Hi, I need you to start on a new analytical balance: semi-micro class, with a clear draft shield and its own touch screen. It's for pharma and food labs that weigh out reference standards all day. It should weigh to 200 g, reading 0.01 mg over the first 80 g and 0.1 mg above that. Vessels are up to 200 mm tall and often land 15 mm off centre. People reach in from either side and need a clear opening of 140 mm and a good view of the pan. They also lean on the pan when they wipe it, so a 50 N push in the middle mustn't hurt anything. It has to recalibrate itself, because nobody wants to handle loose weights.

Bench space is tight: 260 mm wide, 500 mm deep and 420 mm high with everything shut, and under 9 kg so one person can carry it. Benches slope up to 7 mm in a metre, in any direction, and rooms run from 10 to 30 °C. Spills get wiped up with water or 70% ethanol, so the shield's panes and everything round the pan must come out without tools. The screen should work in front of the balance or standing at either side, and people with dirty gloves want to tare without touching it. It runs off our 12 V, 1.5 A adapter and needs nine-pin serial, network and USB.

We plan on 3,000 a year, at a factory cost under 1,500 dollars. It ships by parcel, so allow for 20 g knocks in the carton. How you make it and who supplies it is up to you.

# The design

**What 0.01 mg in 80 g asks for**

That is 8 million steps. A strain-gauge cell gives perhaps a hundred thousand, so the load has to be balanced by a magnetic force and the current measured. I size the cell for 220 g, or 2.16 N. The enemies are heat, drafts, tilt and hands.

**A coil on a ten-to-one lever**

The coil has 770 turns in a mean field of about 0.35 T. That gives 0.35 x 770 x π x 0.0238 m = 20 N/A, an estimate still to be tested. Set directly under the pan, it would need 108 mA for 220 g. In its 500 ohm or so of fine wire that is 5.8 W, right beside the hinges. A lever with arms of 5 and 50 mm cuts the current to 10.8 mA and the heat to about 58 mW. The lever costs extra hinges, and it is worth them.

The magnet is samarium cobalt. It still loses about 0.04% per kelvin, or 88 mg at full load, so a thermistor lies in the iron pot under it.

**One block instead of seven clamped hinges**

Base, two guide links, receiver, coupling and lever could be separate pieces with clamped spring strips. Each clamp would creep and need adjusting. I cut them all from one 30 mm wide block of 7075 aluminium, with hinges 0.08 mm thick. The links are parallel, so the reading depends little on where the vessel stands. A stop screw and a ledge hold the lever's tip to 0.4 mm each way.

**A pan that gives way**

A 50 N push would put 50 / (5 x 0.08) = 125 MPa into the coupling hinge, and a knock of 200 N would bring it to its yield point. So the pan's seat hangs in its carrier on a preloaded spring. Five coils of 0.8 mm wire, 25 mm long when free, are held at 12.5 mm and push with 5.7 N. Pan and seat weigh about 1.2 N, which leaves 4.5 N for the load. Beyond that the seat sinks 1.5 mm and the pan's hub lands on a collar of the housing. The cell then feels only the spring, 6.4 N, or 16 MPa in the coupling.

Off centre, the seat tilts about the far edge of its 30 mm flange. At 15 mm out it holds 4.5 x 15 / 30 = 2.25 N, just over the cell's full load. At the pan's corners it yields at about 0.9 N, and the pan lands on ribs in the wind ring.

**Weights that lay themselves down**

Two stainless weights of 50 g wait 2.5 mm above vees in the pan carrier. A small gear motor turns an eccentric under a hinged lifter. The lifter sinks, and the weight farther from its hinge lands first, so the balance reads 0, 50 and 100 g. A keeper 1.2 mm above the parked weights is meant to hold them in transit.

**Glass without front posts**

Swinging doors 218 mm long would sweep far outside the 260 mm width, so the doors slide back. Doors standing in a bottom track would grind spilt powder, so each hangs from a bought ball slide and is only guided below.

Front posts could carry the slides, but they would stand where hands and eyes go. Instead, two aluminium rails reach forward from a cast rear wall. A door and its slide weigh 5.3 N, centred 69 mm ahead of the wall. The rail's 2 x 21 mm inner web alone then sags about 0.02 mm at its tip.

The panes are 3 mm float glass; acrylic would charge up and dislike ethanol. The lid snaps onto two pegs and swings 105 degrees, past upright, onto a stop. The front pane sits in a groove and behind two plastic detents. A thumb-turned tab and thumb screws free each door.

Round the pan lies a loose plated ring, and under both a stainless floor plate. The collar stands 3 mm above the plate and keeps spills out of the cell.

**A base that stands still**

Three feet cannot rock: two M8 x 1 screw feet in front, one fixed foot 219 mm behind. A cast bulkhead shuts the cell off from the electronics at the rear, which with the screen take about 6 W. The mains supply stays outside, in the adapter. The base's ports all face backwards.

The housings and rear wall hold some 800 cm³ of metal, mostly 3 mm thick. In zinc they would add about 3 kg and break the 9 kg limit, so they are aluminium.

**A screen that comes off**

A fixed screen could not stand at the side, and a separate one would slide about in front. This terminal hangs on two coned bushes under the base, held by two sprung latches. Pressing both buttons frees it. A small leaf spring then holds it home until it is pulled, with an estimated 7 N. About 0.4 m of cable comes out of clips under the base. Two infrared eyes see a hand and tare.

**Making 3,000 a year for the money**

- Housings and rear wall: die-cast A380, milled only on seats, powder-coated. They need draft, so flat seats carry stock.
- Shells, caps, handles, wheels and latches: injection-moulded, with even walls.
- Rails: one extruded section, sawn; turned end for end, it serves both sides.
- Covers, plates, pan, lifter and carrier: laser-cut and bent where needed, with no press tools to pay for.
- Cell block: the mill opens the big windows, and the wire cuts only slits, hinges and corners. That still takes an estimated six hours, the largest cost risk.
- Bought: ball slides, gear motor, display, sensors, rubber feet, clips and screws.

**Order of building**

1. Build the cell with its magnet, coil, sensor and carrier on the bench, and the calibration drive in its frame.
2. Fit feet, dock parts, calibration unit and cell into the lower housing; then weights, keeper and main board.
3. Build and dock the terminal, close the base, and screw on the rear wall.
4. Lay in the floor plate. Fit hinge plates, rails, doors, caps, front pane and rear cover.
5. Lay in ring and pan, snap on the lid, and adjust against reference masses.

**Against the brief**

- 200 g: met by calculation; 220 g takes 11.5 mA with the empty pan's share, which needs 5.8 V of the 12 V supply. Reading 0.01 and 0.1 mg: to be tested.
- 200 g at 15 mm off centre: met by calculation, 2.25 N against 1.96 N, if the spring gives at least 5.2 of its 5.7 N; each one must be checked.
- 200 mm vessels: met; 231 mm from pan to rail, 254 mm to the lid.
- 140 mm opening: met, 157 mm on each side. View of the pan: met, through a front pane 180 mm wide without posts.
- 50 N on the pan: met by calculation in the middle; the corners are to be tested.
- Self-calibration: provided, at 50 and 100 g; accuracy to be tested.
- Size shut: met, about 230 x 393 x 370 mm, or 420 mm deep with the screen's cable.
- Mass: met, 7.4 kg.
- Bench slope: met in travel. The feet move 2 mm each way, enough for 8.4 mm in a metre in the worst direction. A level to set them by isn't in the model yet and must be added.
- 10 to 30 °C: to be tested.
- Cleaning without tools: met in layout; the snap forces are to be tested. So are the ABS and polycarbonate parts, which 70% ethanol can crack under stress.
- Screen in front or at either side: met; beside the base, 0.4 m of cable has about 220 mm to span, or up to 330 mm with the fronts in line. Touch-free tare: to be tested.
- Adapter: met at 0.5 A for the balance alone; with USB devices plugged in, to be tested. Ports: met, with D-sub 9, RJ45 and USB-C.
- 20 g knocks: not shown. The weights press on the keeper with 20 N, but their blow across the 1.2 mm gap must still be worked out; the cell's hinges are to be tested. Packing for the panes and loose parts has yet to be designed.
- 1,500 dollars: not costed; quotes must settle it before release, the cell block's first. The shared rail section, laser-cut sheet, bought slides and milled windows serve it.

Some weak spots stay open. A door pushed fully back reaches about 140 mm behind the balance, so the depth grows to 530 mm; the buyer must be asked whether the benches have that room. The shield overlaps but does not seal. The lid has no damper. Let go near upright, its float glass could break over a hand at the pan, so before release it must be changed to toughened glass and pass a test of its fall onto the bumpers. The model still has float glass in the lid. The terminal must be carried while it is pulled off; left to hang, it jams on its bushes.

design.py (build123d, millimetres) builds the pieces and their assembly, and ends with product, the parts list, where each made piece names the folder of its shop programs. Its other words: bodies: what moves as one, the first standing still; joins: how the copies of a body hold; joints: a tree, each at 0 in the pose drawn; after: joints that move first; stops: copies that meet at the end of a range; followers: pushed along until they touch; springs: their two ends; cables: drawn only; order: each copy with the way it comes from, and how far; show: about six seconds of the product at work; along: threaded on before the wire is fixed; bends: pressed aside as the other moves; limbs: a latch, tab or flap that bends as part of its piece; carries: the load of its use; yearly: how many are made in a year; spec: the ratings, loads, sizes and flows of such a product; harnesses: wires and cables with their ends, holds and runs, cut to length. Part 1 of 3:

FILE: design.py
"""Semi-micro analytical balance, 220 g, reading 0.01 mg in its fine range. The pan's axis is x = y = 0."""
from functools import cache
from math import cos, radians, sin, sqrt, tan

from build123d import *


SIDES, CUT, KEEP = (-1, 1), Mode.SUBTRACT, Mode.INTERSECT
UP, DOWN, LEFT, RIGHT, FORE, AFT = (0, 0, 1), (0, 0, -1), (-1, 0, 0), (1, 0, 0), (0, -1, 0), (0, 1, 0)


def pairs(x, *ys):
    return [(s * x, y) for y in ys for s in SIDES]


# Base
WALL, DRAFT, SHUT_OFF, LEAN, STOCK = 3, 2, 3, 7, 0.5
BELLY, BOTTOM, SEAM, TOP, GROOVE, DECK, PLINTH = 5, 12, 45.5, 76, 85, 89, 90
HALF, WAIST, WAIST_Y, SIDE_L, FRONT, BACK = 115, 109, 12, 218, -124, 150
ARCH_X, ARCH_R, ARCH_TILT, PLINTH_HALF, FALL = 90, 370, 40, 100, 15
WHEELS, WHEEL_D, WHEEL_Z, WHEEL_H, WHEEL_RIBS = pairs(90, -112), 43, 7, 8, 44
STUD_D, STUD_PITCH, STUD_L, LEVEL = 8, 1, 32, 2
RECESS, NUT_TOP = WHEEL_Z + WHEEL_H + LEVEL, 30
REAR_FOOT, TIP_STOPS, FOOT_H = (0, 107), pairs(85, 118), 3
TOWERS, TOWER_SEAT = pairs(80, -72, 100), SEAM - 4
TAPPED, BOSS_TAPPED = 5.5, 10  # thread depths
DOWEL, FITTED, FIT = 3, 4, 0.02  # dowels and shoulder screws, in holes reamed so much under or over
FIT_SLOT = 1  # of two close fits in a rail or the carrier, one is a slot so much longer than wide
BULKHEAD_Y, WIRE_NOTCHES, WIRE_Z = 89, {"motor": -40, "cell": 27, "fork": 42}, SEAM - 4
BULKHEAD = [(33.5, FRONT - 10), (33.5, -102), TOWERS[1], (54, -35), (54, BULKHEAD_Y)]

# Draft shield
GLASS, DOOR_X, PANE_Y, CEILING = 3, 90.5, -91, 355
DOOR_L, DOOR_Z, DOOR_TRAVEL, DOOR_OPEN = 218, GROOVE + 0.8, 160, 104
RAIL_X, RAIL_Y, RAIL_Z, RAIL_WALL = 80, -86, 360, 2
RAIL_OUTSIDE = [(0, -21), (0, 0), (12.5, 0), (17, -4), (17, -12), (16.5, -28), (15, -28)]
RAIL_INSIDE = [(15.2, -4.8), (11.8, -2), (RAIL_WALL, -2), (RAIL_WALL, -21)]
SLIDE_Z, SLIDE_Y, SLIDE_L, SLIDE_H = 347, -84, 213, 16
CAP_L, CAP_ARM, CAP_SCREWS, LOCK_Y = 12, 2.4, (-79, -66), 200
RAIL_SCREWS, RAIL_DOWELS, HANGER_Y, HANGER_D = (102, 117), (94, 125), 12, 6.4
DETENT_Z, DETENT_H, DETENT_T, DETENT_ROOT, BUMPER, BUMPER_H = -14.5, 4, 1, 3.5, (-4.6, 2.3), 3  # from the rail's corner
WALL_HALF, WALL_FACE, WALL_BAY, WALL_BACK, WALL_STEP, SHOULDER, WALL_TOP = 89.5, 87, 100, 130, 280, 331, 354
WALL_DRAFT, WALL_STOCK, FOOT_PAD, HEAD_PAD, SEAT_CUTTER, SEAT_END = 1.5, 1.4, 1.4, 0.5, 12, 338
WALL_SCREWS, COVER_SCREWS = pairs(72, 112), pairs(50, 130, 330)
SHEET, LID_HALF, LID_FRONT, LID_BACK = 1.5, 79, PANE_Y + GLASS + 1, 145
HINGE_Y, HINGE_Z, HINGE_R, HINGE_T, PEG_D, LID_ANGLE, REAR_T = 142, 349, 5, 2, 6, 105, 2
PEG_L, HOOK_SNAP, HOOK_ANGLE, TAIL_Z = 6, 0.3, 80, -6.5  # the hook snaps over each peg with 20 N
HEAD_X, UNHOOK = RAIL_X - HINGE_T, Vector(FORE).rotate(Axis.X, -HOOK_ANGLE)
HANDLE_L, HANDLE_H, HANDLE_PITCH, HANDLE_Y, HANDLE_Z, HANDLE_TAPPED = 62, 12.5, 52, -67, 156, 7

# Pan
FLOOR_W, FLOOR_L, FLOOR_T = 177, 171, 2
FLOOR = DECK + FLOOR_T
RING, RING_H, RING_BORE, RING_PEGS = 116, 9.5, 86, [(0, -50), (0, 50)]
PAN, PAN_T, PAN_Z, PAN_WEB, STARS, STAR_POINTS = 80, 2.5, 98.5, 2.5, (22, 26, 29, 33, 36, 60), 8
FLOOR_PADS, SCOOPS, COLLAR_D, COLLAR_Z = pairs(60, -60, 60), pairs(86, 40), 19, FLOOR + 3
OVERLOAD, CONE_D, CONE_L, CONE_TAPER, KEY_D, KEY_Z, SPIGOT_D = 1.5, 7, 6, 1 / 5, 2, -2, 3
SEAT_D, SEAT_H, FLANGE_D, FLANGE_T, SEAT_PINS, CLIP_Z, HUB_D = 10, 25.5, 30, 2, pairs(11.5, 0), 14.5, 24

# Weighing cell, heights from its underside
CELL_Z, CELL_W, CELL_H, CELL_FRONT, CELL_BACK, RECEIVER_H = 10, 30, 52, -38, 86, 58
LINK, LINK_HINGES, FLEXURE, SHORT_ARM, PIVOT_W, COUPLING_W, RELIEF = 4, (-13, 59), 0.08, 5, 4, 5, 5
PIVOT_Y, PIVOT_Z, LEVER_Z, LEVER_T, LEVER_END, STOP_Y, STOP_Z, STOP_GAP = -8, 34, 37, 3, 67, 64.5, 42, 0.4
COUPLING_Y, COIL_Y, LEVER_TOP = PIVOT_Y - SHORT_ARM, PIVOT_Y + 10 * SHORT_ARM, LEVER_Z + LEVER_T
POT_Z, POT_D, POT_BORE, POT_FLOOR, MAGNET_D, MAGNET_H, POLE_D, POLE_H = 13, 30, 26, 6, 18, 8, 20, 4
POT_H, COIL_Z, COIL_H, COIL_D, COIL_BORE, FORMER_BORE = POT_FLOOR + MAGNET_H + POLE_H, 26, 6.5, 25, 22.6, 21
MAGNET_SEAT, PILOT_H, PROBE_D, PROBE_L, PROBE_Z = 0.6, 1.5, 2, 10, 2.8
VANE_Y, VANE_T, VANE_SCREW_X, TRIM_Y, TRIM_H = 51, 0.5, 9, 12, 2
BEAM_X, BEAM_Y, BEAM_Z, CAN_D, JAW, JAW_GAP = 20, 56, 32, 4.7, 5, 3
HOLDER_T, HOLDER_Z, HOLDER_H, HOLDER_BACK, HOLDER_SCREWS = 10, 27, 18, 84, [(66, 22.5), (79, 22.5)]
CAN_Y = JAW + JAW_GAP / 2
CELL_SCREWS, CELL_DOWELS, CARRIER_SCREWS, SENSOR_SCREWS, SPACER = [(0, 68), *pairs(9, 80)], pairs(11.5, 66), pairs(8, -27), [(74, 13), (74, 45)], 15
SENSOR_X, SENSOR_HOLES = CELL_W / 2 + SPACER, [(-y, z) for y, z in SENSOR_SCREWS]
HOOK_Y, HOOK_Z, HOOK_SHANK, HOOK_R, PLUG_D = -32, 20, 16, 4, 16
CARRIER_Z, CARRIER_T, CARRIER_X = CELL_Z + RECEIVER_H, 2, 17
SPRING_Z, SEAT_TOP = CARRIER_Z + CARRIER_T, CARRIER_Z + SEAT_H
LEVER_HOLES, COUPLING_Z, RELIEF_Y = [(0, TRIM_Y), *pairs(VANE_SCREW_X, VANE_Y)], 14, PIVOT_Y + 1.5
NOTCH, NOTCH_R = SHORT_ARM - FLEXURE, 1.5
NOTCHES = [(y, z + s * SHORT_ARM / 2) for y in LINK_HINGES for z in (LINK / 2, CELL_H - LINK / 2) for s in SIDES]
NOTCHES += [(COUPLING_Y + s * SHORT_ARM / 2, z) for z in (COUPLING_Z, PIVOT_Z) for s in SIDES] + [(PIVOT_Y + SHORT_ARM / 2, PIVOT_Z)]
RECEIVER_BACK, HOOK_BAY = COUPLING_Y - 3, HOOK_Y + 2 * HOOK_R + 2
WINDOWS = [(RECEIVER_BACK, LINK_HINGES[1], LEVER_TOP, CELL_H - LINK), (PIVOT_Y + 10, COIL_Y + 18, POT_Z, LEVER_Z)]  # y from, y to, z from, z to
SLITS = [
    (*LINK_HINGES, LINK, LINK + 1),  # over the lower link
    (RECEIVER_BACK, COUPLING_Y - 2, COUPLING_Z, LEVER_TOP + 1),  # before the coupling
    (COUPLING_Y + 2, COUPLING_Y + 3, LINK + 0.5, PIVOT_Z),  # behind it
    (PIVOT_Y + SHORT_ARM / 2, COIL_Y, PIVOT_Z, LEVER_Z),  # under the lever
    (COIL_Y, LEVER_END + 1, LEVER_Z - STOP_GAP, LEVER_Z),  # lower stop
    (LEVER_END, LEVER_END + 1, LEVER_Z - STOP_GAP, LEVER_TOP + 1),  # round the lever's tip
    (COIL_Y, LEVER_END + 1, LEVER_TOP, STOP_Z),
]

# Calibration unit
FRAME_X, FRAME_Z, FRAME_SCREWS, KEEPER_Z, KEEPER_SCREWS = 26.5, 18, pairs(19, -111, -39), 64.2, pairs(36, -84)
WEIGHT_YS, WEIGHT_Z, WEIGHT_DROP, WEIGHT_PLAY, JOURNAL = (-49, -68), 55, 2.5, 1.2, 6
WEIGHT_HALF = [(8, 11.7), (JOURNAL / 2, 16.8), (JOURNAL / 2, 25.8), (2, 25.8), (2, 29), (0, 29)]  # 50 g
PIN, PIN_D, PIN_HALF, PIN_GROOVE, LIFTER_Z = (-102, 46), 4, 31, FRAME_X + SHEET + 0.5, 38
CAM_D, CAM_THROW, CAM_X, CAM_HUB, CAM_L = 14, 1.5, -24, 5, 8
MOTOR, MOTOR_L = (-76, LIFTER_Z - CAM_D / 2 - CAM_THROW), 24
MOTOR_SCREWS = [(MOTOR[0], MOTOR[1] + s * 4.5) for s in SIDES]
# The eccentric's rim cuts the fork's beam for half a turn, from weights parked to weights down.
FORK_X, FORK_Y, FORK_Z, FORK_L, FORK_T = CAM_X + (CAM_HUB + CAM_L) / 2, MOTOR[0] - 4.8, FRAME_Z + SHEET + 6, 16, 6
FORK_SCREWS = [(FORK_X + x, y) for x, y in pairs(4, FORK_Y - 13.3)]
TIE_MOUNTS = [(x, y, BELLY + WALL) for x, y in ((-40, -30), (-40, 60), (36, 5), (44, 45))] + [(18.5, -66, FRAME_Z + SHEET)]

# Main board
PCB, BOARD_Z, BOARD_HALF, BOARD_FRONT, BOARD_BACK, SILL_Z = 1.6, 21, 70, 92, 146, 19
BOARD_SCREWS, SHIELD_SCREWS, SHIELD_Z, SHIELD_T = pairs(65, 97, 121), pairs(79, 130), 44.1, 1.2
PORTS = {"power": (-55, 6.5, 9, 9), "usb": (-32, 1.7, 13, 7.2), "network": (-5, 7.2, 17, 14.6), "serial": (37, 6.4, 31.5, 13.2),
         "terminal": (62, 5.6, 9, 12)}  # x, height, width, tall
CELL_NETS, LINK_NETS, DISPLAY_NETS = "+5V GND TEMP POS_A POS_B GND COIL SENSE", "+12V GND TO_PANEL FROM_PANEL", "+5V GND SCK MISO MOSI CS TOUCH WAKE"
FORK_NETS = "+5V GND HOME"

# Terminal: x across, y up the slope, z out of the screen
TILT, SHELL, DOCK_GAP = 20, 2.5, 0.35
DOCK_Y = FRONT - DOCK_GAP
SCREEN = Pos(0, DOCK_Y + (TOP - SEAM) * tan(radians(LEAN)), TOP) * Rot(TILT, 0, 0)
NORMAL = Vector(0, -sin(radians(TILT)), cos(radians(TILT)))
TERMINAL_L, SKIRT, TRAY, COVER_T, GASKET_T, COVER_EDGE = 130, 10, 27, 1.1, 0.4, -22
DISPLAY, DISPLAY_Y, WINDOW, EYES = (164, 94, 5.5), -70, (154, 86), pairs(88, -65)
BAR, BAR_Z, EYE_D, EYE_PITCH = (54, 4), -5.3, 4.2, 5.5
EYE_TUBES, DISPLAY_PADS = [(x, y + s * EYE_PITCH / 2) for x, y in EYES for s in SIDES], pairs(70, DISPLAY_Y)
DISPLAY_LEAD, GATE = (-25, -29), (0, -150)
SHELL_SCREWS, PANEL_SCREWS, PANEL_Z = pairs(88, -40, -91), pairs(88, -51, -79), -9
CABLE_X, CABLE_Z, CABLE_CLIPS, CLIP_DROP = 58.5, 21, [(74, 15, 0), (74, 80, 0), (38, 135, 45)], 3.2  # x, y, turn
HEEL_FEET, TOE_FEET, FEET_Z = pairs(72, -140), pairs(34, -191), 6  # undocked, it bears 6 N anywhere on its screen
DOCK_T, DOCK_PLAY, DOCK_TRAVEL, BUSH_D, DOCK_STUDS, PLATE_SCREWS = 3, 0.2, 30, 6, pairs(40, -113), pairs(14, -136, -190)
DOCK_HALF, BUSH_Z, LEAD_IN, BARB, LATCH_SWING = 52, 6, 2.2, 2.2, 3.3
LEAF_T, LEAF_R, LEAF_EYE, LEAF_BAR, LEAF_W, KNEE_Y, NOSE_Y, LEAF_TIP = 0.8, 3.2, 14, 4, 8, -105, -94.5, -90  # the dock spring
LEAF_RAMP, LEAF_FLANK, LEAF_FREE, NOSE_WINDOW = 25, 40, 2, (14, 8)  # its lead-in, catch and preload in degrees
LATCH_X, LATCH_T, LATCH_Z, LATCH_H, BUTTON_Y, LATCH_ROOT, LATCH_SCREWS = 45, 3, 27, 9, -150, -167, (32, 44)


def block(x0, x1, y0, y1, z0, z1, mode=Mode.ADD):
    with Locations(((x0 + x1) / 2, (y0 + y1) / 2, (z0 + z1) / 2)):
        Box(abs(x1 - x0), abs(y1 - y0), abs(z1 - z0), mode=mode)


def posts(points, d, z0, z1, draft=0, mode=Mode.ADD, on=Plane.XY):
    """Bosses or holes, d across at z0, that widen by their draft toward z1."""
    h = abs(z1 - z0)
    with Locations(*[on.location * Pos(*p, (z0 + z1) / 2) * Rot(180 * (z1 < z0), 0, 0) for p in points]):
        if draft:
            Cone(d / 2, d / 2 + h * tan(radians(draft)), h, mode=mode)
        else:
            Cylinder(d / 2, h, mode=mode)


def holes(points, d, z0, z1, draft=0, on=Plane.XY):
    posts(points, d, z0, z1, draft, CUT, on)


def hole_and_slot(points, d, z0, z1, on=Plane.XY):
    """For two pins in a row: the hole sets the place, and the slot only the angle."""
    with BuildPart() as fits:
        posts(points[:1], d, z0, z1, on=on)
        with BuildSketch(on.offset(z0)), Locations(points[1]):
            SlotCenterToCenter(FIT_SLOT, d)
        extrude(amount=z1 - z0)
    return fits.part


def tapered(plan, z0, z1, draft, inset=0, edge=0):
    """The outline plan(inset) at z0, leaning in by its draft toward z1, where its edge may be rounded."""
    with BuildPart() as body:
        loft([Pos(0, 0, z0) * plan(inset), Pos(0, 0, z1) * plan(inset + abs(z1 - z0) * tan(radians(draft)))], ruled=True)
        if edge:
            fillet(body.edges().group_by(Axis.Z, reverse=z1 > z0)[0], edge)
    return body.part


def oblong(w, l, r=0, at=(0, 0)):
    def plan(inset):
        with BuildSketch() as sketch, Locations(at):
            Rectangle(w - 2 * inset, l - 2 * inset)
            if r:
                fillet(sketch.vertices(), max(r - inset, 1))
        return sketch.sketch
    return plan


def outline(points):
    def plan(inset):
        with BuildSketch() as sketch:
            Polygon(*points, align=None)
            if inset:
                offset(amount=-inset, kind=Kind.INTERSECTION)
        return sketch.sketch
    return plan


def across(points, half=150):
    """A side view (y, z), drawn out to both sides."""
    with BuildPart() as prism:
        with BuildSketch(Plane.YZ):
            Polygon(*points, align=None)
        extrude(amount=half, both=True)
    return prism.part


def both(points):
    return points + [(-x, y) for x, y in reversed(points)]


def turned(*profile):
    with BuildPart() as piece:
        with BuildSketch(Plane.XZ):
            Polygon(*profile, align=None)
        revolve(axis=Axis.Z)
    return piece.part


def tube(d, bore, h):
    return turned((bore / 2, 0), (d / 2, 0), (d / 2, h), (bore / 2, h))


def folded(middle, t, on, start, end, r=None):
    """Sheet t thick along a middle line, bent to an inside radius of r, or else t."""
    with BuildPart() as sheet:
        with BuildSketch(on.offset(start)):
            with BuildLine() as line:
                FilletPolyline(*middle, radius=(r or t) + t / 2)
            trace(line.edges(), line_width=t)
        extrude(amount=end - start, dir=on.z_dir)
    return sheet.part


# ---- Base

def base_plan(inset):
    fore, aft = (HALF, WAIST_Y - SIDE_L / 2), (HALF, WAIST_Y + SIDE_L / 2)
    with BuildSketch() as plan:
        Polygon(*both([(100, FRONT), fore, aft, (100, 142), (78, BACK)]), align=None)
        sag = HALF - WAIST
        radius = SIDE_L ** 2 / (8 * sag) + sag / 2
        if inset:
            offset(amount=-inset, kind=Kind.INTERSECTION)
        for s in SIDES:
            with Locations((s * (WAIST + radius - 0.1), WAIST_Y)):
                add(Circle(radius + inset, mode=Mode.PRIVATE).face().located(Rot(0, 0, 90)), mode=CUT)
        fillet(plan.vertices(), 4)
    return plan.sketch


@cache
def lower_body(wall):
    """The lower housing's outside, or what lies a wall inside it."""
    with BuildPart() as body:
        add(tapered(base_plan, SEAM, BOTTOM + wall, LEAN, wall))
        with Locations(*[Pos(s * ARCH_X, WAIST_Y, BOTTOM) * Rot(0, s * ARCH_TILT, 0) * Pos(s * ARCH_R, 0) for s in SIDES]):
            Cylinder(ARCH_R + wall, 120, rotation=(0, 0, 90), mode=CUT)
        add(tapered(oblong(134, 206, 30, (0, 17)), BOTTOM + wall, BELLY + wall, 30, 0.6 * wall, 2))
        holes(WHEELS, WHEEL_D + 4 + 2 * wall, RECESS + wall, BOTTOM - 1, 5)
        with BuildPart(mode=CUT):  # a ramp leads the terminal's cable under the base
            add(tapered(oblong(9, 60, at=(CABLE_X, FRONT + 20)), BOTTOM - 1, SEAM, 3, -wall))
            split(bisect_by=Plane((0, FRONT, CABLE_Z + 8), z_dir=(0, 0.5, 1)).offset(wall), keep=Keep.BOTTOM)
    return body.part


def bulkhead(z):
    """Shuts the cell off from the electronics and the room; its halves meet at the seam"""
    with BuildPart() as wall:
        add(tapered(outline(both(BULKHEAD)), SEAM, z, -1.3, -1))
        add(tapered(outline(both(BULKHEAD)), SEAM, z, 1.3, 1), mode=CUT)
    return wall.part


def rim_notches():
    """For the ports, the terminal's latches and the cell's wires"""
    notches = [(0, BACK, 2 * BOARD_HALF + 2, SILL_Z)]
    notches += [(x, BULKHEAD_Y, 4, WIRE_Z) for x in WIRE_NOTCHES.values()]
    notches += [(s * LATCH_X, FRONT, 2 * LATCH_T + 0.5, LATCH_Z - 0.5) for s in SIDES]
    return [tapered(oblong(width, 16, at=(x, y)), z, SEAM + 1, -SHUT_OFF) for x, y, width, z in notches]


@cache
def lower_casting():
    with BuildPart() as housing:
        add(lower_body(0))
        add(lower_body(WALL), mode=CUT)
        with BuildPart():  # bosses
            posts(TOWERS, 13, SEAM, BELLY, DRAFT)
            posts(WHEELS, 15, NUT_TOP, BELLY, DRAFT)
            add(bulkhead(BELLY))
            posts(DOCK_STUDS, 11, BOTTOM + BOSS_TAPPED, BELLY, DRAFT)
            posts(CELL_DOWELS, 7, CELL_Z - STOCK, BELLY, 5)
            posts(CELL_SCREWS, 11, CELL_Z + STOCK, BELLY, 5)
            for places, z in ((FRAME_SCREWS, FRAME_Z), (BOARD_SCREWS, BOARD_Z), (SHIELD_SCREWS, SHIELD_Z)):
                posts(places, 6.5, z, BELLY, DRAFT)
            add(lower_body(1), mode=KEEP)
        holes(TOWERS, 8.5, TOWER_SEAT, BELLY, DRAFT)
        holes(WHEELS, 5.4, NUT_TOP, RECESS, 2.5)
        posts([REAR_FOOT], 12, FOOT_H, BELLY + 1, 15)
        posts(TIP_STOPS, 4, 2, BOTTOM + 1, 10)
        holes([(0, HOOK_Y)], PLUG_D, BELLY, BELLY + WALL, 3)
        add(rim_notches(), mode=CUT)
        ramp = DOCK_STUDS[0][1] - BUSH_D / 2
        add(across([(ramp, BOTTOM), (ramp - 4 * LEAD_IN, BOTTOM + 2 * LEAD_IN), (ramp - 4 * LEAD_IN, BOTTOM)], CABLE_X), mode=CUT)  # leads the dock plate in
    return housing.part


def make_lower_housing():
    with BuildPart() as housing:
        add(lower_casting())
        holes(CELL_SCREWS, 12, CELL_Z, CELL_Z + 1)
        holes(CELL_DOWELS, DOWEL - FIT, 0, SEAM)
        holes(CELL_SCREWS + TOWERS, 4.5, 0, SEAM)
        holes(DOCK_STUDS, 4, 0, BOTTOM + BOSS_TAPPED)
        holes(WHEELS, STUD_D, RECESS, NUT_TOP)
        holes(FRAME_SCREWS, 3, FRAME_Z, BOTTOM - 1)
        holes(BOARD_SCREWS, 3, BOARD_Z, BOARD_Z - TAPPED)
        holes(SHIELD_SCREWS, 3, SHIELD_Z, SHIELD_Z - TAPPED - 1)
    return housing.part


def upper_body(wall, edge):
    """Its shoulders fall away beside the plinth."""
    with BuildPart() as body:
        add(tapered(base_plan, SEAM, TOP - wall, LEAN, wall, edge))
        for s in SIDES:
            split(bisect_by=Plane((s * (PLINTH_HALF + 0.5), 0, TOP - wall), z_dir=(s * tan(radians(FALL)), 0, 1)), keep=Keep.BOTTOM)
    return body.part


@cache
def upper_casting():
    plinth = oblong(2 * PLINTH_HALF, 236, 3, (0, 20))
    with BuildPart() as housing:
        add(upper_body(0, 1))
        add(tapered(plinth, TOP, PLINTH, 12, edge=0.6))
        with BuildPart(mode=CUT):
            add(upper_body(WALL, 1.5))
            add(tapered(plinth, TOP - WALL, GROOVE - WALL, 12, WALL - 0.5, 0.8))
            add(tapered(oblong(174, 216, 3, (0, 23)), GROOVE - WALL, DECK - WALL, 5, edge=1.5))
            add([bulkhead(DECK), *[tapered(oblong(22, 36, 7, p), GROOVE - WALL, DECK, -10) for p in SCOOPS]], mode=CUT)
        add(tapered(oblong(FLOOR_W + 0.6, FLOOR_L + 0.6, 2), DECK - 0.3, PLINTH + 1, -5), mode=CUT)
        add([tapered(oblong(14, 30, 4, p), GROOVE, PLINTH + 1, -10) for p in SCOOPS], mode=CUT)  # fingers get under the floor plate, and spills out
        posts(FLOOR_PADS, 8, DECK, DECK - 1, 10)  # left bare, they earth the floor plate
        posts([(0, 0)], COLLAR_D, COLLAR_Z, DECK - 1, 3)  # keeps spills from the cell
        add(tapered(oblong(2 * DOOR_X + 2, GLASS + 0.4, at=(0, PANE_Y + GLASS / 2)), GROOVE, PLINTH + 1, -3), mode=CUT)
        for s in SIDES:
            add(tapered(oblong(GLASS + 1, 240, at=(s * (DOOR_X + GLASS / 2), PANE_Y + 119.8)), GROOVE, PLINTH + 1, -3), mode=CUT)
            with BuildSketch(Plane.YZ.offset(s * (DOOR_X + 1))):  # the groove's outer wall stands only at two guides
                with Locations((4, GROOVE), (187, GROOVE)):
                    Trapezoid(172, 6, 45, rotation=180, align=(Align.CENTER, Align.MAX))
            extrude(amount=s * 12, mode=CUT)
        posts(TOWERS, 7.5, SEAM, DECK - 1, 1)
        holes(TOWERS, 3, SEAM, SEAM + 7, -DRAFT)
        posts(WALL_SCREWS, 8, PLINTH - 8, DECK - 1, 3)
        holes([(0, 0)], SEAT_D + 4, COLLAR_Z, DECK - WALL, 3)
    return housing.part


def make_upper_housing():
    with BuildPart() as housing:
        add(upper_casting())
        holes(TOWERS, 4, SEAM, SEAM + BOSS_TAPPED)
        holes(WALL_SCREWS, 4, TOP, PLINTH)
    return housing.part


def make_wheel():
    with BuildPart() as wheel:
        posts([(0, 0)], WHEEL_D, 0, WHEEL_H, -1)
        with PolarLocations(WHEEL_D / 2 + 0.1, WHEEL_RIBS):
            Cone(0.9, 1.05, WHEEL_H, align=(Align.CENTER, Align.CENTER, Align.MIN), mode=CUT)
        add(turned((6.3, 0), (18.5, 0), (18.3, WHEEL_H - 2.5), (6.5, WHEEL_H - 2.5)), mode=CUT)
        holes([(0, 0)], STUD_D, 0, WHEEL_H)
    return wheel.part


def make_stud():
    """M8 x 1 above the wheel, knurled inside it"""
    r = STUD_D / 2
    return turned((0, 0), (2, 0), (r, 2), (r, STUD_L - 0.8), (r - 0.8, STUD_L), (0, STUD_L))


def make_shield():
    """Covers the main board and closes the port opening"""
    y, z = BOARD_BACK + 1.3, SHIELD_Z + SHIELD_T / 2
    with BuildPart() as shield:
        add(folded([(108, z), (y, z), (y, SILL_Z + 0.2)], SHIELD_T, Plane.YZ, -BOARD_HALF - 0.7, BOARD_HALF + 0.7))
        with BuildSketch(Plane.XY.offset(SHIELD_Z)), Locations((0, SHIELD_SCREWS[0][1])):
            RectangleRounded(2 * SHIELD_SCREWS[1][0] + 10, 12, 3)
        extrude(amount=SHIELD_T)
        holes(SHIELD_SCREWS, 3.4, SHIELD_Z, SEAM)
        for x, up, w, h in PORTS.values():  # barrel 5.5 x 2.1, USB-C, RJ45, D-sub 9, Micro-Fit 2 x 2
            with Locations((x, y, BOARD_Z + PCB + up)):
                Box(w, 3, h, mode=CUT)
    return shield.part


# ---- Draft shield

def wall_body(wall):
    """The rear wall as cast, or what lies a wall inside it."""
    foot, head = PLINTH - WALL_STOCK + FOOT_PAD * bool(wall), HEAD_X + WALL_STOCK - HEAD_PAD * bool(wall)
    shape = outline(both([(WALL_HALF, foot), (WALL_HALF, SHOULDER), (head, SHOULDER), (head, WALL_TOP)]))
    with BuildPart() as body:
        add(tapered(shape, -WALL_BACK, -WALL_FACE - wall, WALL_DRAFT, 1.2 * wall).moved(Rot(90, 0, 0)))
        with BuildPart(mode=CUT):  # the hollowed bay under the step
            with BuildSketch():
                with BuildLine():
                    Polyline((-83, WALL_BAY + wall), *both([(-95, WALL_BAY + wall), (-95, 70)]), (83, WALL_BAY + wall))
                    SagittaArc((-83, WALL_BAY + wall), (83, WALL_BAY + wall), 8)
                make_face()
            extrude(amount=SHOULDER, dir=UP)
            sill, step = PLINTH + 2.5 - wall, WALL_STEP + 1.2 * wall
            add(across([(WALL_FACE - 13, sill - 0.5), (WALL_FACE + 26, sill + 1), (WALL_FACE + 26, step - 18), (WALL_FACE - 13, step + 9)]), mode=KEEP)
    return body.part


@cache
def wall_casting():
    with BuildPart() as wall:
        add(wall_body(0))
        add(wall_body(2.5), mode=CUT)
        with BuildPart():
            posts(COVER_SCREWS, 6, -WALL_BACK, -WALL_FACE, 1, on=Plane.XZ)
            add(wall_body(1), mode=KEEP)
    return wall.part


def wall_thickness(y, pad):
    """What is left of the rear wall's drafted rim at a milled seat."""
    return WALL + pad - WALL_STOCK + (WALL_BACK - y + 2.5) * tan(radians(WALL_DRAFT))


def make_rear_wall():
    with BuildPart() as wall:
        add(wall_casting())
        split(bisect_by=Plane.XY.offset(PLINTH))
        with BuildSketch(Plane.XZ), Locations(*pairs(HEAD_X + SEAT_CUTTER / 2, RAIL_Z)):
            SlotCenterToCenter(2 * (RAIL_Z - SEAT_END), SEAT_CUTTER, rotation=90)
        extrude(amount=-WALL_BACK, mode=CUT)
        holes([(y, SLIDE_Z) for y in RAIL_SCREWS], 3.4, -HALF, HALF, on=Plane.YZ)
        holes([(y, SLIDE_Z) for y in RAIL_DOWELS], DOWEL - FIT, -HALF, HALF, on=Plane.YZ)
        holes(WALL_SCREWS, 4.5, PLINTH, PLINTH + 5)
        holes(COVER_SCREWS, 3, -WALL_BACK, TAPPED - WALL_BACK, on=Plane.XZ)
    return wall.part


def make_rear_cover():
    """Its shoulders close the corners under the rails"""
    x, neck, shoulder = WALL_HALF, HEAD_X - 0.3, SLIDE_Z - SLIDE_H / 2 - 0.3
    with BuildPart() as cover:
        with BuildSketch(Plane.XZ.offset(-WALL_BACK)) as sketch:
            Polygon(*both([(x, PLINTH + 0.5), (x, shoulder), (neck, shoulder), (neck, WALL_TOP)]), align=None)
            fillet(sketch.vertices(), 1)
        extrude(amount=-REAR_T)
        holes(COVER_SCREWS, 3.4, 0, -BACK, on=Plane.XZ)
    return cover.part


def make_hinge_plate():
    """Clamped between rear wall and rail, it carries one of the lid's pegs"""
    front, back, low = WALL_FACE + 1, HINGE_Y + 4, SLIDE_Z - SLIDE_H / 2
    return pane([(front, low, 1), (WALL_BACK, low, 4), (back, HINGE_Z - 4, 4), (back, HINGE_Z + 4.5, 4), (front, HINGE_Z + 4.5, 1)], HINGE_T,
                [(HINGE_Y, HINGE_Z, 3.2)] + [(y, SLIDE_Z, 3.4) for y in RAIL_SCREWS] + [(y, SLIDE_Z, DOWEL + 0.2) for y in RAIL_DOWELS])


def make_rail(side):
    """From the top front corner of its inner face."""
    with BuildPart() as rail:
        with BuildSketch(Plane.XZ) as section:
            Polygon(*[(side * x, z) for x, z in RAIL_OUTSIDE + RAIL_INSIDE], align=None)
            fillet(section.vertices(), 0.4)
        extrude(amount=WALL_BACK - RAIL_Y, dir=AFT)
        holes([(y - RAIL_Y, SLIDE_Z - RAIL_Z) for y in CAP_SCREWS + RAIL_SCREWS], 3.4, -3, 3, on=Plane.YZ)
        add(hole_and_slot([(y - RAIL_Y, SLIDE_Z - RAIL_Z) for y in RAIL_DOWELS], DOWEL + FIT, -3, 3, Plane.YZ), mode=CUT)
    return rail.part


def cap_body(wall):
    with BuildPart() as body:
        add(tapered(outline(RAIL_OUTSIDE[:-1]), 0, CAP_L + 1, 1, wall).moved(Rot(90, 0, 0)))
        for facet in ((0.12, -1, 0), (-0.45, -1, 0), (0, -1, -0.3)):
            split(bisect_by=Plane((8.5, -CAP_L, -15.5), z_dir=facet).offset(-wall), keep=Keep.BOTTOM)
        if wall:
            fillet(body.edges() - body.edges().group_by(Axis.Y)[-1], wall / 2)
    return body.part


def door_notch():
    return tapered(oblong(GLASS + 1, 10, at=(DOOR_X - RAIL_X + GLASS / 2, -25)), RAIL_Y - PANE_Y, 0, -SHUT_OFF).moved(Rot(90, 0, 0))


def detent_gap():
    """Behind the detent the cap's wall is set back, so that the mould shuts on a slope"""
    back = DETENT_ROOT * tan(radians(SHUT_OFF))
    with BuildPart() as gap:
        with BuildSketch(Plane.XY.offset(DETENT_Z)):
            Polygon((-CAP_ARM, DETENT_ROOT), (-CAP_ARM, -CAP_L), (back + CAP_L * tan(radians(1)), -CAP_L), (back, 0), (0, DETENT_ROOT), align=None)
        extrude(amount=DETENT_H / 2 + 1, both=True)
    return gap.part


def make_cap(side):
    """Closes the rail and ends the door's travel. Its arm carries the lid's bumper, and a detent that holds the front pane with 6 N, until a hand swings it out."""
    z, pane = SLIDE_Z - RAIL_Z, PANE_Y - RAIL_Y
    low, high, x, lip = z - SLIDE_H / 2, CEILING - BUMPER_H - RAIL_Z, -CAP_ARM, pane + GLASS + 0.15
    with BuildPart() as cap:
        add(cap_body(0))
        add(cap_body(1.6), mode=CUT)
        add([door_notch(), detent_gap()], mode=CUT)
        with BuildPart():
            add(tapered(oblong(6, high - low, at=(-3, DETENT_Z)), 0, RAIL_Y - CAP_SCREWS[1] - 5, 0.55).moved(Rot(90, 0, 0)))
            split(bisect_by=Plane.YZ.offset(x))
            block(x, 0.5, pane, 0, low, high)
            block(x, 0.5, pane, pane + GLASS, high, CEILING + GLASS - RAIL_Z)
            block(x - 2.5, x, lip, 0, low, high)
            block(BUMPER[0] - 3.2, x, lip, BUMPER[1] + 3.2, high - 1.8, high)
            block(x - 3, 1, pane, DETENT_ROOT, DETENT_Z - DETENT_H / 2 - 1, DETENT_Z + DETENT_H / 2 + 1, CUT)
            with BuildSketch(Plane.XY.offset(DETENT_Z)):
                Polygon((x, DETENT_ROOT), (x, pane + 0.2), (x - 1.3, pane - 1.1), (x - 1.3, pane - 1.4), (x, pane - 3.4), (x + DETENT_T - 0.1, pane - 3.4), (x + DETENT_T, DETENT_ROOT), align=None)
            extrude(amount=DETENT_H / 2, both=True)
        holes([(y - RAIL_Y, z) for y in CAP_SCREWS], 3.4, -3, 3, on=Plane.YZ)
        if side < 0:
            mirror(about=Plane.YZ, mode=Mode.REPLACE)
    return cap.part


def pane(corners, t, drilled=()):
    """A flat piece through corners (x, y, radius), with holes (x, y, d)."""
    with BuildPart() as glass:
        with BuildSketch() as sketch:
            Polygon(*[c[:2] for c in corners], align=None)
            for x, y, r in corners:
                fillet(sketch.vertices().sort_by_distance((x, y, 0))[0], r)
        extrude(amount=t, dir=UP)
        for x, y, d in drilled:
            holes([(x, y)], d, 0, t)
    return glass.part


def mirrored(corners):
    return corners + [(-x, y, r) for x, y, r in reversed(corners)]


DOOR_H, LOCK_Z, LOCK_HOLE, NECK = CEILING - DOOR_Z, SLIDE_Z - DOOR_Z, 5.2, RAIL_X - CAP_ARM - 0.25
HANGER_SLOT = [(y, LOCK_Z - 0.1 + s * (HANGER_D / 2 + 0.1), r) for y, s, r in ((0, 1, 1), (HANGER_Y + 4, 1, GLASS), (HANGER_Y + 4, -1, GLASS), (0, -1, 1))]
DOOR = ([(0, 0, 1), (DOOR_L, 0, 2), (DOOR_L, DOOR_H, 2), (0, DOOR_H, 1), *HANGER_SLOT], GLASS,
        [(HANDLE_Y - PANE_Y, HANDLE_Z - DOOR_Z + s * HANDLE_PITCH / 2, 4) for s in SIDES] + [(LOCK_Y, LOCK_Z, LOCK_HOLE)])
FRONT_PANE = (mirrored([(DOOR_X - 0.5, 0, 1), (DOOR_X - 0.5, 333.5 - GROOVE, 1), (NECK, 337 - GROOVE, GLASS), (NECK, CEILING + GLASS - GROOVE, 1)]), GLASS)
LID = (mirrored([(LID_HALF, LID_FRONT, 1), (LID_HALF, LID_BACK, 1)]), GLASS, [(x, y, 4) for x, y in pairs(HANDLE_PITCH / 2, HANDLE_Y)])
COVER_GLASS = ([(0, -135.5, 650), *mirrored([(101.2, -120.5, 1.5), (100.8, -70, 1000), (98, COVER_EDGE, 1.5)])], COVER_T)


def make_door():
    return pane(*DOOR)


def make_front_pane():
    return pane(*FRONT_PANE)


def make_lid():
    return pane(*LID)


def make_lid_hinge():
    """A snap hook along the lid's rear edge; its tail meets the rear cover"""
    gap, top, turn = HINGE_Y - WALL_BACK - REAR_T, CEILING - HINGE_Z, radians(LID_ANGLE)
    tail = (-TAIL_Z * sin(turn) - gap) / cos(turn)
    with BuildPart() as hinge:
        with BuildSketch(Plane.YZ):
            Circle(HINGE_R)
            Polygon((-3, -4), (1, TAIL_Z), (tail, TAIL_Z), (tail, -2), (3, -2), (3, top), (0.7 - gap, top), (0.7 - gap, top - 2), (-HINGE_R, 2), (-HINGE_R, 0), align=None)
            Circle(PEG_D / 2 + 0.1, mode=CUT)
            Rectangle(20, PEG_D - HOOK_SNAP, align=(Align.MIN, Align.CENTER), mode=CUT)
        extrude(amount=HEAD_X - 0.4, both=True)
    return hinge.part


def make_lid_peg():
    return tube(PEG_D, 3, PEG_L)


def make_handle():
    with BuildPart() as handle:
        add(tapered(oblong(HANDLE_L, 8), 0, HANDLE_H, DRAFT))
        add(across(both([(4, 0), (2, HANDLE_H)])), mode=KEEP)
        with Locations((0, 0, HANDLE_H - 125.1)):
            Cylinder(125, 10, rotation=(90, 0, 0), mode=KEEP)
        fillet(handle.edges().filter_by_position(Axis.Z, 1, HANDLE_H), 0.6)
        add(tapered(oblong(HANDLE_PITCH - 7, 4.2), 0, 8.5, 8), mode=CUT)
        holes(pairs(HANDLE_PITCH / 2, 0), 3, 0, HANDLE_TAPPED)
    return handle.part


def make_lock_tab():
    """A flat M5 thumb screw that locks the door on its slide; it clears the rail at any angle."""
    with BuildPart() as tab:
        with BuildSketch() as head:
            Circle(4)
            Polygon(*both([(4.5, -7.3), (4.5, -4), (2, -3), (2, 0)]), align=None)
            fillet(head.vertices().group_by(Axis.Y)[0], 1.5)
        extrude(amount=1.1)
        posts([(0, 0)], 5, 0, -7)
        holes([(0, 0)], 2, 1.1, -5)
    return tab.part


def make_door_hanger():
    """A headed M5 stud on the slide; the slot in the door's front edge slips onto it"""
    with BuildPart() as hanger:
        add(turned((0, -7), (2.5, -7), (2.5, -GLASS), (HANGER_D / 2 - 0.03, -GLASS), (HANGER_D / 2, 0.1), (5, 0.3), (5, 1.1), (0, 1.1)))
        with BuildSketch(Plane.XY.offset(1.1)):
            RegularPolygon(1.3, 6, major_radius=False)
        extrude(amount=-3, mode=CUT)
        holes([(0, 0)], 2, 1.1, -5)
    return hanger.part


# ---- Pan

def make_floor_plate():
    with BuildPart() as plate:
        extrude(oblong(FLOOR_W, FLOOR_L, 2)(0), FLOOR_T)
        holes([(0, 0)], COLLAR_D + 2, 0, FLOOR_T)
        holes(RING_PEGS, 3.5, 0, FLOOR_T)
    return plate.part


def ring_body(wall):
    with BuildPart() as body:
        extrude(oblong(RING, RING, 9)(1.15 * wall), 1)
        add(tapered(oblong(RING, RING, 9), 1, RING_H - wall, 38, 1.15 * wall))
        add(tapered(oblong(RING_BORE, RING_BORE, 3), 0, RING_H, -DRAFT, -wall), mode=CUT)
        if not wall:
            fillet(body.edges().group_by(Axis.Z)[-1], 0.6)
        holes(pairs(RING / 2 - 5, 0), 13 + 2.6 * wall, 0, RING_H, 36)  # finger notches, open to the pan's edge
    return body.part


def make_wind_ring():
    rib = tapered(oblong(10, 2), 0, PAN_Z - FLOOR - OVERLOAD - 0.1, DRAFT)
    with BuildPart() as ring:
        add(ring_body(0))
        add(ring_body(1.5), mode=CUT)
        posts(RING_PEGS, 3, -1.8, RING_H - 1, 1)
        with PolarLocations(55.5, 4, 45):  # overload stops under the pan's corners
            add(rib)
    return ring.part


def make_pan():
    with BuildPart() as pan:
        with BuildSketch() as slots:
            for k, r in enumerate(reversed(STARS)):
                Polygon(*[Vector(r if n % 2 else 1.6 * r, 0).rotate(Axis.Z, 180 * n / STAR_POINTS) for n in range(2 * STAR_POINTS)],
                        align=None, mode=CUT if k % 2 else Mode.ADD)
            Rectangle(PAN - 2 * PAN_WEB, PAN - 2 * PAN_WEB, mode=KEEP)
            with PolarLocations(0, STAR_POINTS // 2, angular_range=180):
                Rectangle(2 * PAN, PAN_WEB, mode=CUT)
        extrude(oblong(PAN, PAN, 2)(0), PAN_T)
        extrude(slots.sketch, PAN_T, mode=CUT)
        holes([(0, 0)], SPIGOT_D + 0.1, 0, PAN_T)  # welded shut over the cone's spigot
    return pan.part


CONE_END = CONE_D / 2 - CONE_L * CONE_TAPER / 2
HUB_Z, HUB_TOP, KEY_SLOT = COLLAR_Z + OVERLOAD - SEAT_TOP, PAN_Z - SEAT_TOP, SEAT_H + KEY_Z - KEY_D / 2 - 0.5
PAN_CONE = [(0, -CONE_L), (CONE_END, -CONE_L), ((CONE_D + HUB_Z * CONE_TAPER) / 2, HUB_Z), (HUB_D / 2, HUB_Z), (HUB_D / 2, HUB_TOP),
            (SPIGOT_D / 2, HUB_TOP), (SPIGOT_D / 2, HUB_TOP + PAN_T), (0, HUB_TOP + PAN_T)]


def make_pan_cone():
    """Its cross pin keeps the pan square; under overload its hub lands on the housing's collar"""
    with BuildPart() as cone:
        add(turned(*PAN_CONE))
        holes([(0, KEY_Z)], KEY_D - FIT, -CONE_D, CONE_D, on=Plane.YZ)
    return cone.part


def make_pan_seat():
    """The spring holds its flange up against the carrier, on two loose pins. Overloaded, it sinks or tilts until the pan lands"""
    with BuildPart() as seat:
        posts([(0, 0)], FLANGE_D, -FLANGE_T, 0)
        posts([(0, 0)], SEAT_D, 0, SEAT_H)
        add(turned((0, SEAT_H), (CONE_D / 2, SEAT_H), (CONE_END, SEAT_H - CONE_L), (CONE_END, SEAT_H - CONE_L - 1.5), (0, SEAT_H - CONE_L - 1.5)), mode=CUT)
        block(-SEAT_D, SEAT_D, -KEY_D / 2 - 0.05, KEY_D / 2 + 0.05, KEY_SLOT, SEAT_H, CUT)
        holes(SEAT_PINS, DOWEL + 0.2, -FLANGE_T, 0)
        with Locations((0, 0, CLIP_Z - 0.1)):
            add(tube(12, 8, 1.1), mode=CUT)  # DIN 6799 groove
    return seat.part


def make_spring():
    return tube(12.4, 10.8, CLIP_Z - CARRIER_T)


def carrier_blank():
    """Sits on the receiver; its arms take the calibration weights in vees"""
    x, edge = CARRIER_X + CARRIER_T / 2, WEIGHT_Z - JOURNAL / 2 - 1
    apex = WEIGHT_Z - WEIGHT_DROP - JOURNAL / sqrt(2)
    vees = [p for y in sorted(WEIGHT_YS) for p in ((y - edge + apex, edge), (y, apex), (y + edge - apex, edge))]
    with BuildPart() as carrier:
        add(folded(both([(x, 40), (x, CARRIER_Z + CARRIER_T / 2)]), CARRIER_T, Plane.XZ, -FLANGE_D, 80))
        add(across([(FLANGE_D / 2 + 1, TOP), (FLANGE_D / 2 + 1, 58), (-30, 42), (-76, 42), (-76, edge), *vees, (CELL_FRONT, edge), (CELL_FRONT, TOP)]), mode=KEEP)
        holes([(0, 0)], SEAT_D + 0.6, CARRIER_Z, TOP)
    return carrier.part


def make_carrier():
    with BuildPart() as carrier:
        add(carrier_blank())
        add(hole_and_slot(CARRIER_SCREWS, FITTED + FIT, CARRIER_Z, TOP), mode=CUT)
        holes(SEAT_PINS, DOWEL - FIT, CARRIER_Z, TOP)
    return carrier.part


# ---- Weighing cell

def make_cell_block():
    """Base, guide links, receiver, coupling and a 10 : 1 lever, joined by flexures that give 0.7 N/mm at the pan."""
    with BuildPart() as cell:
        with BuildSketch(Plane.YZ):
            Polygon((CELL_FRONT, HOOK_Z), (HOOK_BAY, HOOK_Z), (HOOK_BAY, 0), (CELL_BACK, 0), (CELL_BACK, CELL_H),
                    (RECEIVER_BACK, CELL_H), (RECEIVER_BACK, RECEIVER_H), (CELL_FRONT, RECEIVER_H), align=None)
            for y0, y1, z0, z1 in WINDOWS + SLITS:
                with Locations((y0, z0)):
                    Rectangle(y1 - y0, z1 - z0, align=Align.MIN, mode=CUT)
            with Locations(*NOTCHES):
                RectangleRounded(NOTCH, NOTCH, NOTCH_R, mode=CUT)
        extrude(amount=CELL_W / 2, both=True)
        with BuildSketch(Plane.XY.offset(CELL_H)), Locations((0, RELIEF_Y)):  # the pivot is left as two strips at the sides
            SlotOverall(CELL_W - 2 * PIVOT_W, RELIEF)
        extrude(amount=PIVOT_Z - 2 - CELL_H, mode=CUT)
        for s in SIDES:  # and the coupling as one in the middle
            with BuildSketch(Plane.YZ.offset(s * COUPLING_W / 2)), Locations((COUPLING_Y, (COUPLING_Z + PIVOT_Z) / 2)):
                SlotCenterToCenter(PIVOT_Z - COUPLING_Z - 1, RELIEF, rotation=90)
            extrude(amount=s * CELL_W, mode=CUT)
        holes(CELL_SCREWS, 4, 0, BOSS_TAPPED)
        holes(CELL_DOWELS, DOWEL + FIT, 0, 6)
        holes([(0, COIL_Y)], 6.5, 0, POT_Z - LEVER_T)
        holes([(0, COIL_Y)], FITTED + FIT, 0, CELL_H)  # in line, for coil and magnet
        holes([(0, COIL_Y), *LEVER_HOLES], 6.5, LEVER_TOP + 1, CELL_H)
        holes(LEVER_HOLES, 3.2, LEVER_Z, LEVER_TOP)
        holes([(0, STOP_Y)], 3, STOP_Z, CELL_H)
        holes([(0, HOOK_Y)], 3, HOOK_Z, HOOK_Z + 7)
        holes(CARRIER_SCREWS, 3, RECEIVER_H, RECEIVER_H - 7)
        holes(CARRIER_SCREWS, FITTED + FIT, RECEIVER_H, RECEIVER_H - 2.5)
        holes(SENSOR_SCREWS + HOLDER_SCREWS, 3, CELL_W / 2, CELL_W / 2 - 7, on=Plane.YZ)
    return cell.part


def make_pot():
    with BuildPart() as pot:
        add(tube(POT_D, 3, POT_H))
        holes([(0, 0)], POT_BORE, POT_FLOOR + MAGNET_SEAT, POT_H)
        holes([(0, 0)], MAGNET_D + 0.1, POT_FLOOR, POT_H)
        holes([(0, 0)], FITTED + FIT, 0, PILOT_H)
        holes([(0, PROBE_Z)], PROBE_D + 0.1, POT_D / 2 - PROBE_L, POT_D, on=Plane.YZ)  # the thermistor lies under the magnet
    return pot.part


def make_magnet():
    return tube(MAGNET_D, 0, MAGNET_H)


def make_pole():
    with BuildPart() as pole:
        posts([(0, 0)], POLE_D, -MAGNET_SEAT, POLE_H)
        holes([(0, 0)], MAGNET_D + 0.1, -MAGNET_SEAT, 0)
    return pole.part

def make_former():
    with BuildPart() as former:
        posts([(0, 0)], COIL_D, -1, COIL_H + 1)
        posts([(0, 0)], 8, COIL_H, LEVER_Z - COIL_Z)
        holes([(0, 0)], FORMER_BORE, -1, COIL_H)
        holes([(0, 0)], 3, 0, LEVER_Z)
        holes([(0, 0)], FITTED + FIT, LEVER_Z - COIL_Z - PILOT_H, LEVER_Z)
        add(make_coil(), mode=CUT)
    return former.part


def make_coil():
    """770 turns in 0.35 T give 20 N/A: the empty pan takes 0.7 mA, and 220 g on it 11.5 mA."""
    return tube(COIL_D, COIL_BORE, COIL_H)


def make_vane():
    y, z, tip = BEAM_Y - VANE_Y, BEAM_Z - LEVER_TOP, BEAM_X + 2.5
    with BuildPart() as vane:
        add(folded([(-4, VANE_T / 2), (y, VANE_T / 2), (y, z - 3)], VANE_T, Plane.YZ, CELL_W / 2 + 1, tip))
        block(-VANE_SCREW_X - 4, tip, -4, y - 1.5 * VANE_T, 0, VANE_T)
        holes(pairs(VANE_SCREW_X, 0), 3.2, 0, VANE_T)
        block(tip - 4, tip - 1, y - 1, y + 1, z - 0.4, z + 0.4, CUT)
    return vane.part


def make_counterweight():
    """Slid along the lever, it trims it against the pan's dead load."""
    with BuildPart() as weight:
        with BuildSketch():
            RectangleRounded(9, 18, 1)
            SlotOverall(13, 3.4, rotation=90, mode=CUT)
        extrude(amount=TRIM_H)
    return weight.part


def make_sensor_holder():
    """Holds lamp and photodiode on either side of the vane, in metal that grows as the block does."""
    x0, x1, top = CELL_W / 2, CELL_W / 2 + HOLDER_T, HOLDER_Z + HOLDER_H / 2
    with BuildPart() as holder:
        block(x0, x1, BEAM_Y - CAN_Y, HOLDER_BACK, top - HOLDER_H, top)
        block(x0, x1, BEAM_Y - JAW_GAP / 2, BEAM_Y + JAW_GAP / 2, HOLDER_Z, top, CUT)
        block(x0, x1, BEAM_Y + CAN_Y, HOLDER_BACK, HOLDER_Z, top, CUT)
        holes([(BEAM_X, BEAM_Z)], CAN_D + 0.05, 0, -HOLDER_BACK, on=Plane.XZ)
        holes(HOLDER_SCREWS, 3.2, x0, x1, on=Plane.YZ)
    return holder.part


def make_hook():
    """M3 weigh-below hook, from its upper end."""
    with BuildPart() as hook:
        with BuildLine(Plane.XZ):
            shank = Line((0, 0), (0, -HOOK_SHANK))
            bow = CenterArc((HOOK_R, -HOOK_SHANK), HOOK_R, 180, 180)
            Line(bow @ 1, bow @ 1 - (shank % 1) * 4)
        with BuildSketch():
            Circle(1.5)
        sweep()
    return hook.part


# ---- Calibration unit

def frame_blank():
    x, z = FRAME_X + SHEET / 2, KEEPER_Z - SHEET / 2
    with BuildPart() as frame:
        add(folded(both([(41, z), (x, z), (x, FRAME_Z + SHEET / 2)]), SHEET, Plane.XZ, 35, 115))
        for y0, y1 in (FRONT, -91), (-77, 0):
            block(-45, 45, y0, y1, KEEPER_Z - 4, TOP, CUT)
        with BuildSketch(Plane.YZ), Locations(*[(y, KEEPER_Z) for y in WEIGHT_YS]):
            SlotOverall(30, 5.2, rotation=90)
        extrude(amount=45, both=True, mode=CUT)
        holes(FRAME_SCREWS, 3.2, 0, TOP)
        holes(FORK_SCREWS + KEEPER_SCREWS, 3.4, 0, TOP)
        holes([MOTOR], 4.2, -45, 0, on=Plane.YZ)
        holes(MOTOR_SCREWS, 1.8, -45, 0, on=Plane.YZ)
        with BuildSketch(Plane.YZ), Locations(MOTOR):  # for the key, and the ram that presses the eccentric on
            SlotOverall(12.4, 4.2, rotation=90)
        extrude(amount=45, mode=CUT)
    return frame.part


def make_frame():
    with BuildPart() as frame:
        add(frame_blank())
        holes([PIN], PIN_D + 0.1, -45, 45, on=Plane.YZ)
    return frame.part


def lifter_blank():
    x = FRAME_X - 1.4 - SHEET / 2
    return folded(both([(x, WEIGHT_Z - JOURNAL / 2), (x, LIFTER_Z + SHEET / 2)]), SHEET, Plane.XZ, 44, 107)


def make_lifter():
    """The weight farther from the pin lands first: 0, 50 and 100 g."""
    with BuildPart() as lifter:
        add(lifter_blank())
        holes([PIN], PIN_D + 0.1, -45, 45, on=Plane.YZ)
    return lifter.part


def make_keeper():
    with BuildPart() as keeper:
        extrude(oblong(82, 46, 3, (0, -67))(0), SHEET)
        holes(KEEPER_SCREWS, 3.4, 0, SHEET)
    return keeper.part


def make_pin():
    with BuildPart() as pin:
        Cylinder(PIN_D / 2, 2 * PIN_HALF)
        with Locations(*[(0, 0, s * (PIN_GROOVE + 0.35) - 0.35) for s in SIDES]):
            add(tube(6, 3.2, 0.7), mode=CUT)  # DIN 6799 grooves
    return pin.part


def make_weight():
    return turned(*WEIGHT_HALF, *[(r, -z) for r, z in reversed(WEIGHT_HALF)])


def motor_shaft(d):
    with BuildPart() as shaft:
        posts([(0, 0)], d, 0, 10)
        block(-2, 2, -2, -1, 0, 10, CUT)
    return shaft.part


def make_eccentric():
    with BuildPart() as cam:
        posts([(0, 0)], 7, 0, CAM_HUB)
        posts([(0, CAM_THROW)], CAM_D, CAM_HUB, CAM_L)
        with Locations((0, 0, -FRAME_X - SHEET - CAM_X)):  # blind: it seats on the shaft's end
            add(motor_shaft(2.9), mode=CUT)
        holes([(0, 0)], 3.6, 0, 1.4, -30)
    return cam.part


# ---- Boards

def board(corners, screws, d=3.2):
    return pane([(x, y, 1) for x, y in corners], PCB, [(x, y, d) for x, y in screws])


def make_main_board():
    pegs = [(PORTS[port][0] + x, y) for port, half in (("network", 5.7), ("serial", 12.5)) for x, y in pairs(half, BOARD_BACK - 9.1)]
    pegs.append((PORTS["terminal"][0], BOARD_BACK - 4.2))
    return board(both([(BOARD_HALF, BOARD_FRONT), (BOARD_HALF, BOARD_BACK)]), BOARD_SCREWS + pegs)


def make_sensor_board():
    return board([(-80, 8), (-26, 8), (-26, 50), (-80, 50)], SENSOR_HOLES)


def make_terminal_board():
    return board(both([(21, -121.5), (21, -96), (78, -96), (78, -84), (94.5, -84), (94.5, -46), (78, -46), (78, -36)]), PANEL_SCREWS)


# ---- Terminal

def terminal_plan(inset, length=TERMINAL_L, rounded=True):
    with BuildSketch() as plan:
        with BuildLine():
            for s in SIDES:
                ThreePointArc((s * 97.5, 5), (s * 101.7, -60), (s * 103, 8 - length))
            ThreePointArc((-103, 8 - length), (0, -length), (103, 8 - length))
            Line((-97.5, 5), (97.5, 5))
        make_face()
        if inset:
            offset(amount=-inset, kind=Kind.INTERSECTION)
        if rounded:
            fillet(plan.vertices(), max(3 - inset, 1))
    return plan.sketch


def dock_face(wall=0):
    """All that lies behind the terminal's back, which follows the base."""
    y = DOCK_Y - wall
    return across([(y - 1, 0), (0, 0), (0, 2 * SEAM), (y + SEAM * tan(radians(LEAN)), 2 * SEAM), (y, SEAM)])


def under_skirt():
    return across([(-200, -SKIRT), (-16, -SKIRT), (-15, 1.3 - TRAY), (50, 1.3 - TRAY), (50, -80), (-200, -80)])


def bar_slot(play):
    with BuildPart() as slot:
        with BuildSketch(Plane.XZ.offset(TERMINAL_L - 12)), Locations((0, BAR_Z)):
            SlotOverall(BAR[0] + play, BAR[1] + play)
        extrude(amount=60)
    return slot.part


def make_top_shell():
    sunk = COVER_T + GASKET_T
    with BuildPart() as shell:
        add(tapered(terminal_plan, -TRAY, 0, 1.5, -0.4))
        add(tapered(terminal_plan, -TRAY, -WALL, 1.5, SHELL - 0.4), mode=CUT)
        add(across([(0, -1), (-5.5, -1), (-5.3, 2.2 - SKIRT), (0, 2.2 - SKIRT)], 96))  # back wall
        add([under_skirt(), dock_face().moved(SCREEN.inverse())], mode=CUT)
        with BuildSketch():
            add(make_cover_glass().faces().sort_by(Axis.Z)[0])
            offset(amount=0.2)
        extrude(amount=sunk, dir=DOWN, mode=CUT)
        extrude(oblong(DISPLAY[0] + 0.6, DISPLAY[1] + 0.6, at=(0, DISPLAY_Y))(0), -WALL, mode=CUT)
        posts(EYE_TUBES, EYE_D + 2.6, PANEL_Z + 0.2, -WALL, 0.7)  # they keep each sensor's lamp from its receiver
        holes(EYE_TUBES, EYE_D, 0, PANEL_Z, 0.7)
        add(bar_slot(0.1), mode=CUT)
        for places, z in ((SHELL_SCREWS, SHELL - TRAY), (PANEL_SCREWS, PANEL_Z)):
            posts(places, 6, z, -WALL, 0.7)
            holes(places, 2.3, z, -sunk - 0.8, -0.55)
    return shell.part


def wedge_body(wall):
    heel = 94.5 - 0.6 * wall
    with BuildPart() as wedge:
        add(tapered(outline(both([(37, -207), (heel, -129 - 0.8 * wall), (heel, -115)])), 55, BOTTOM + wall, 3, wall))
        add(dock_face(wall), mode=CUT)
        holes(WHEELS, WHEEL_D + 4 + 2 * wall, RECESS + wall, BOTTOM - 1, 5)
        if wall:
            fillet(wedge.edges() - wedge.edges().group_by(Axis.Z)[-1], wall / 2)
        split(bisect_by=Plane(SCREEN).offset(1.5 * wall - TRAY + 1), keep=Keep.BOTTOM)
    return wedge.part
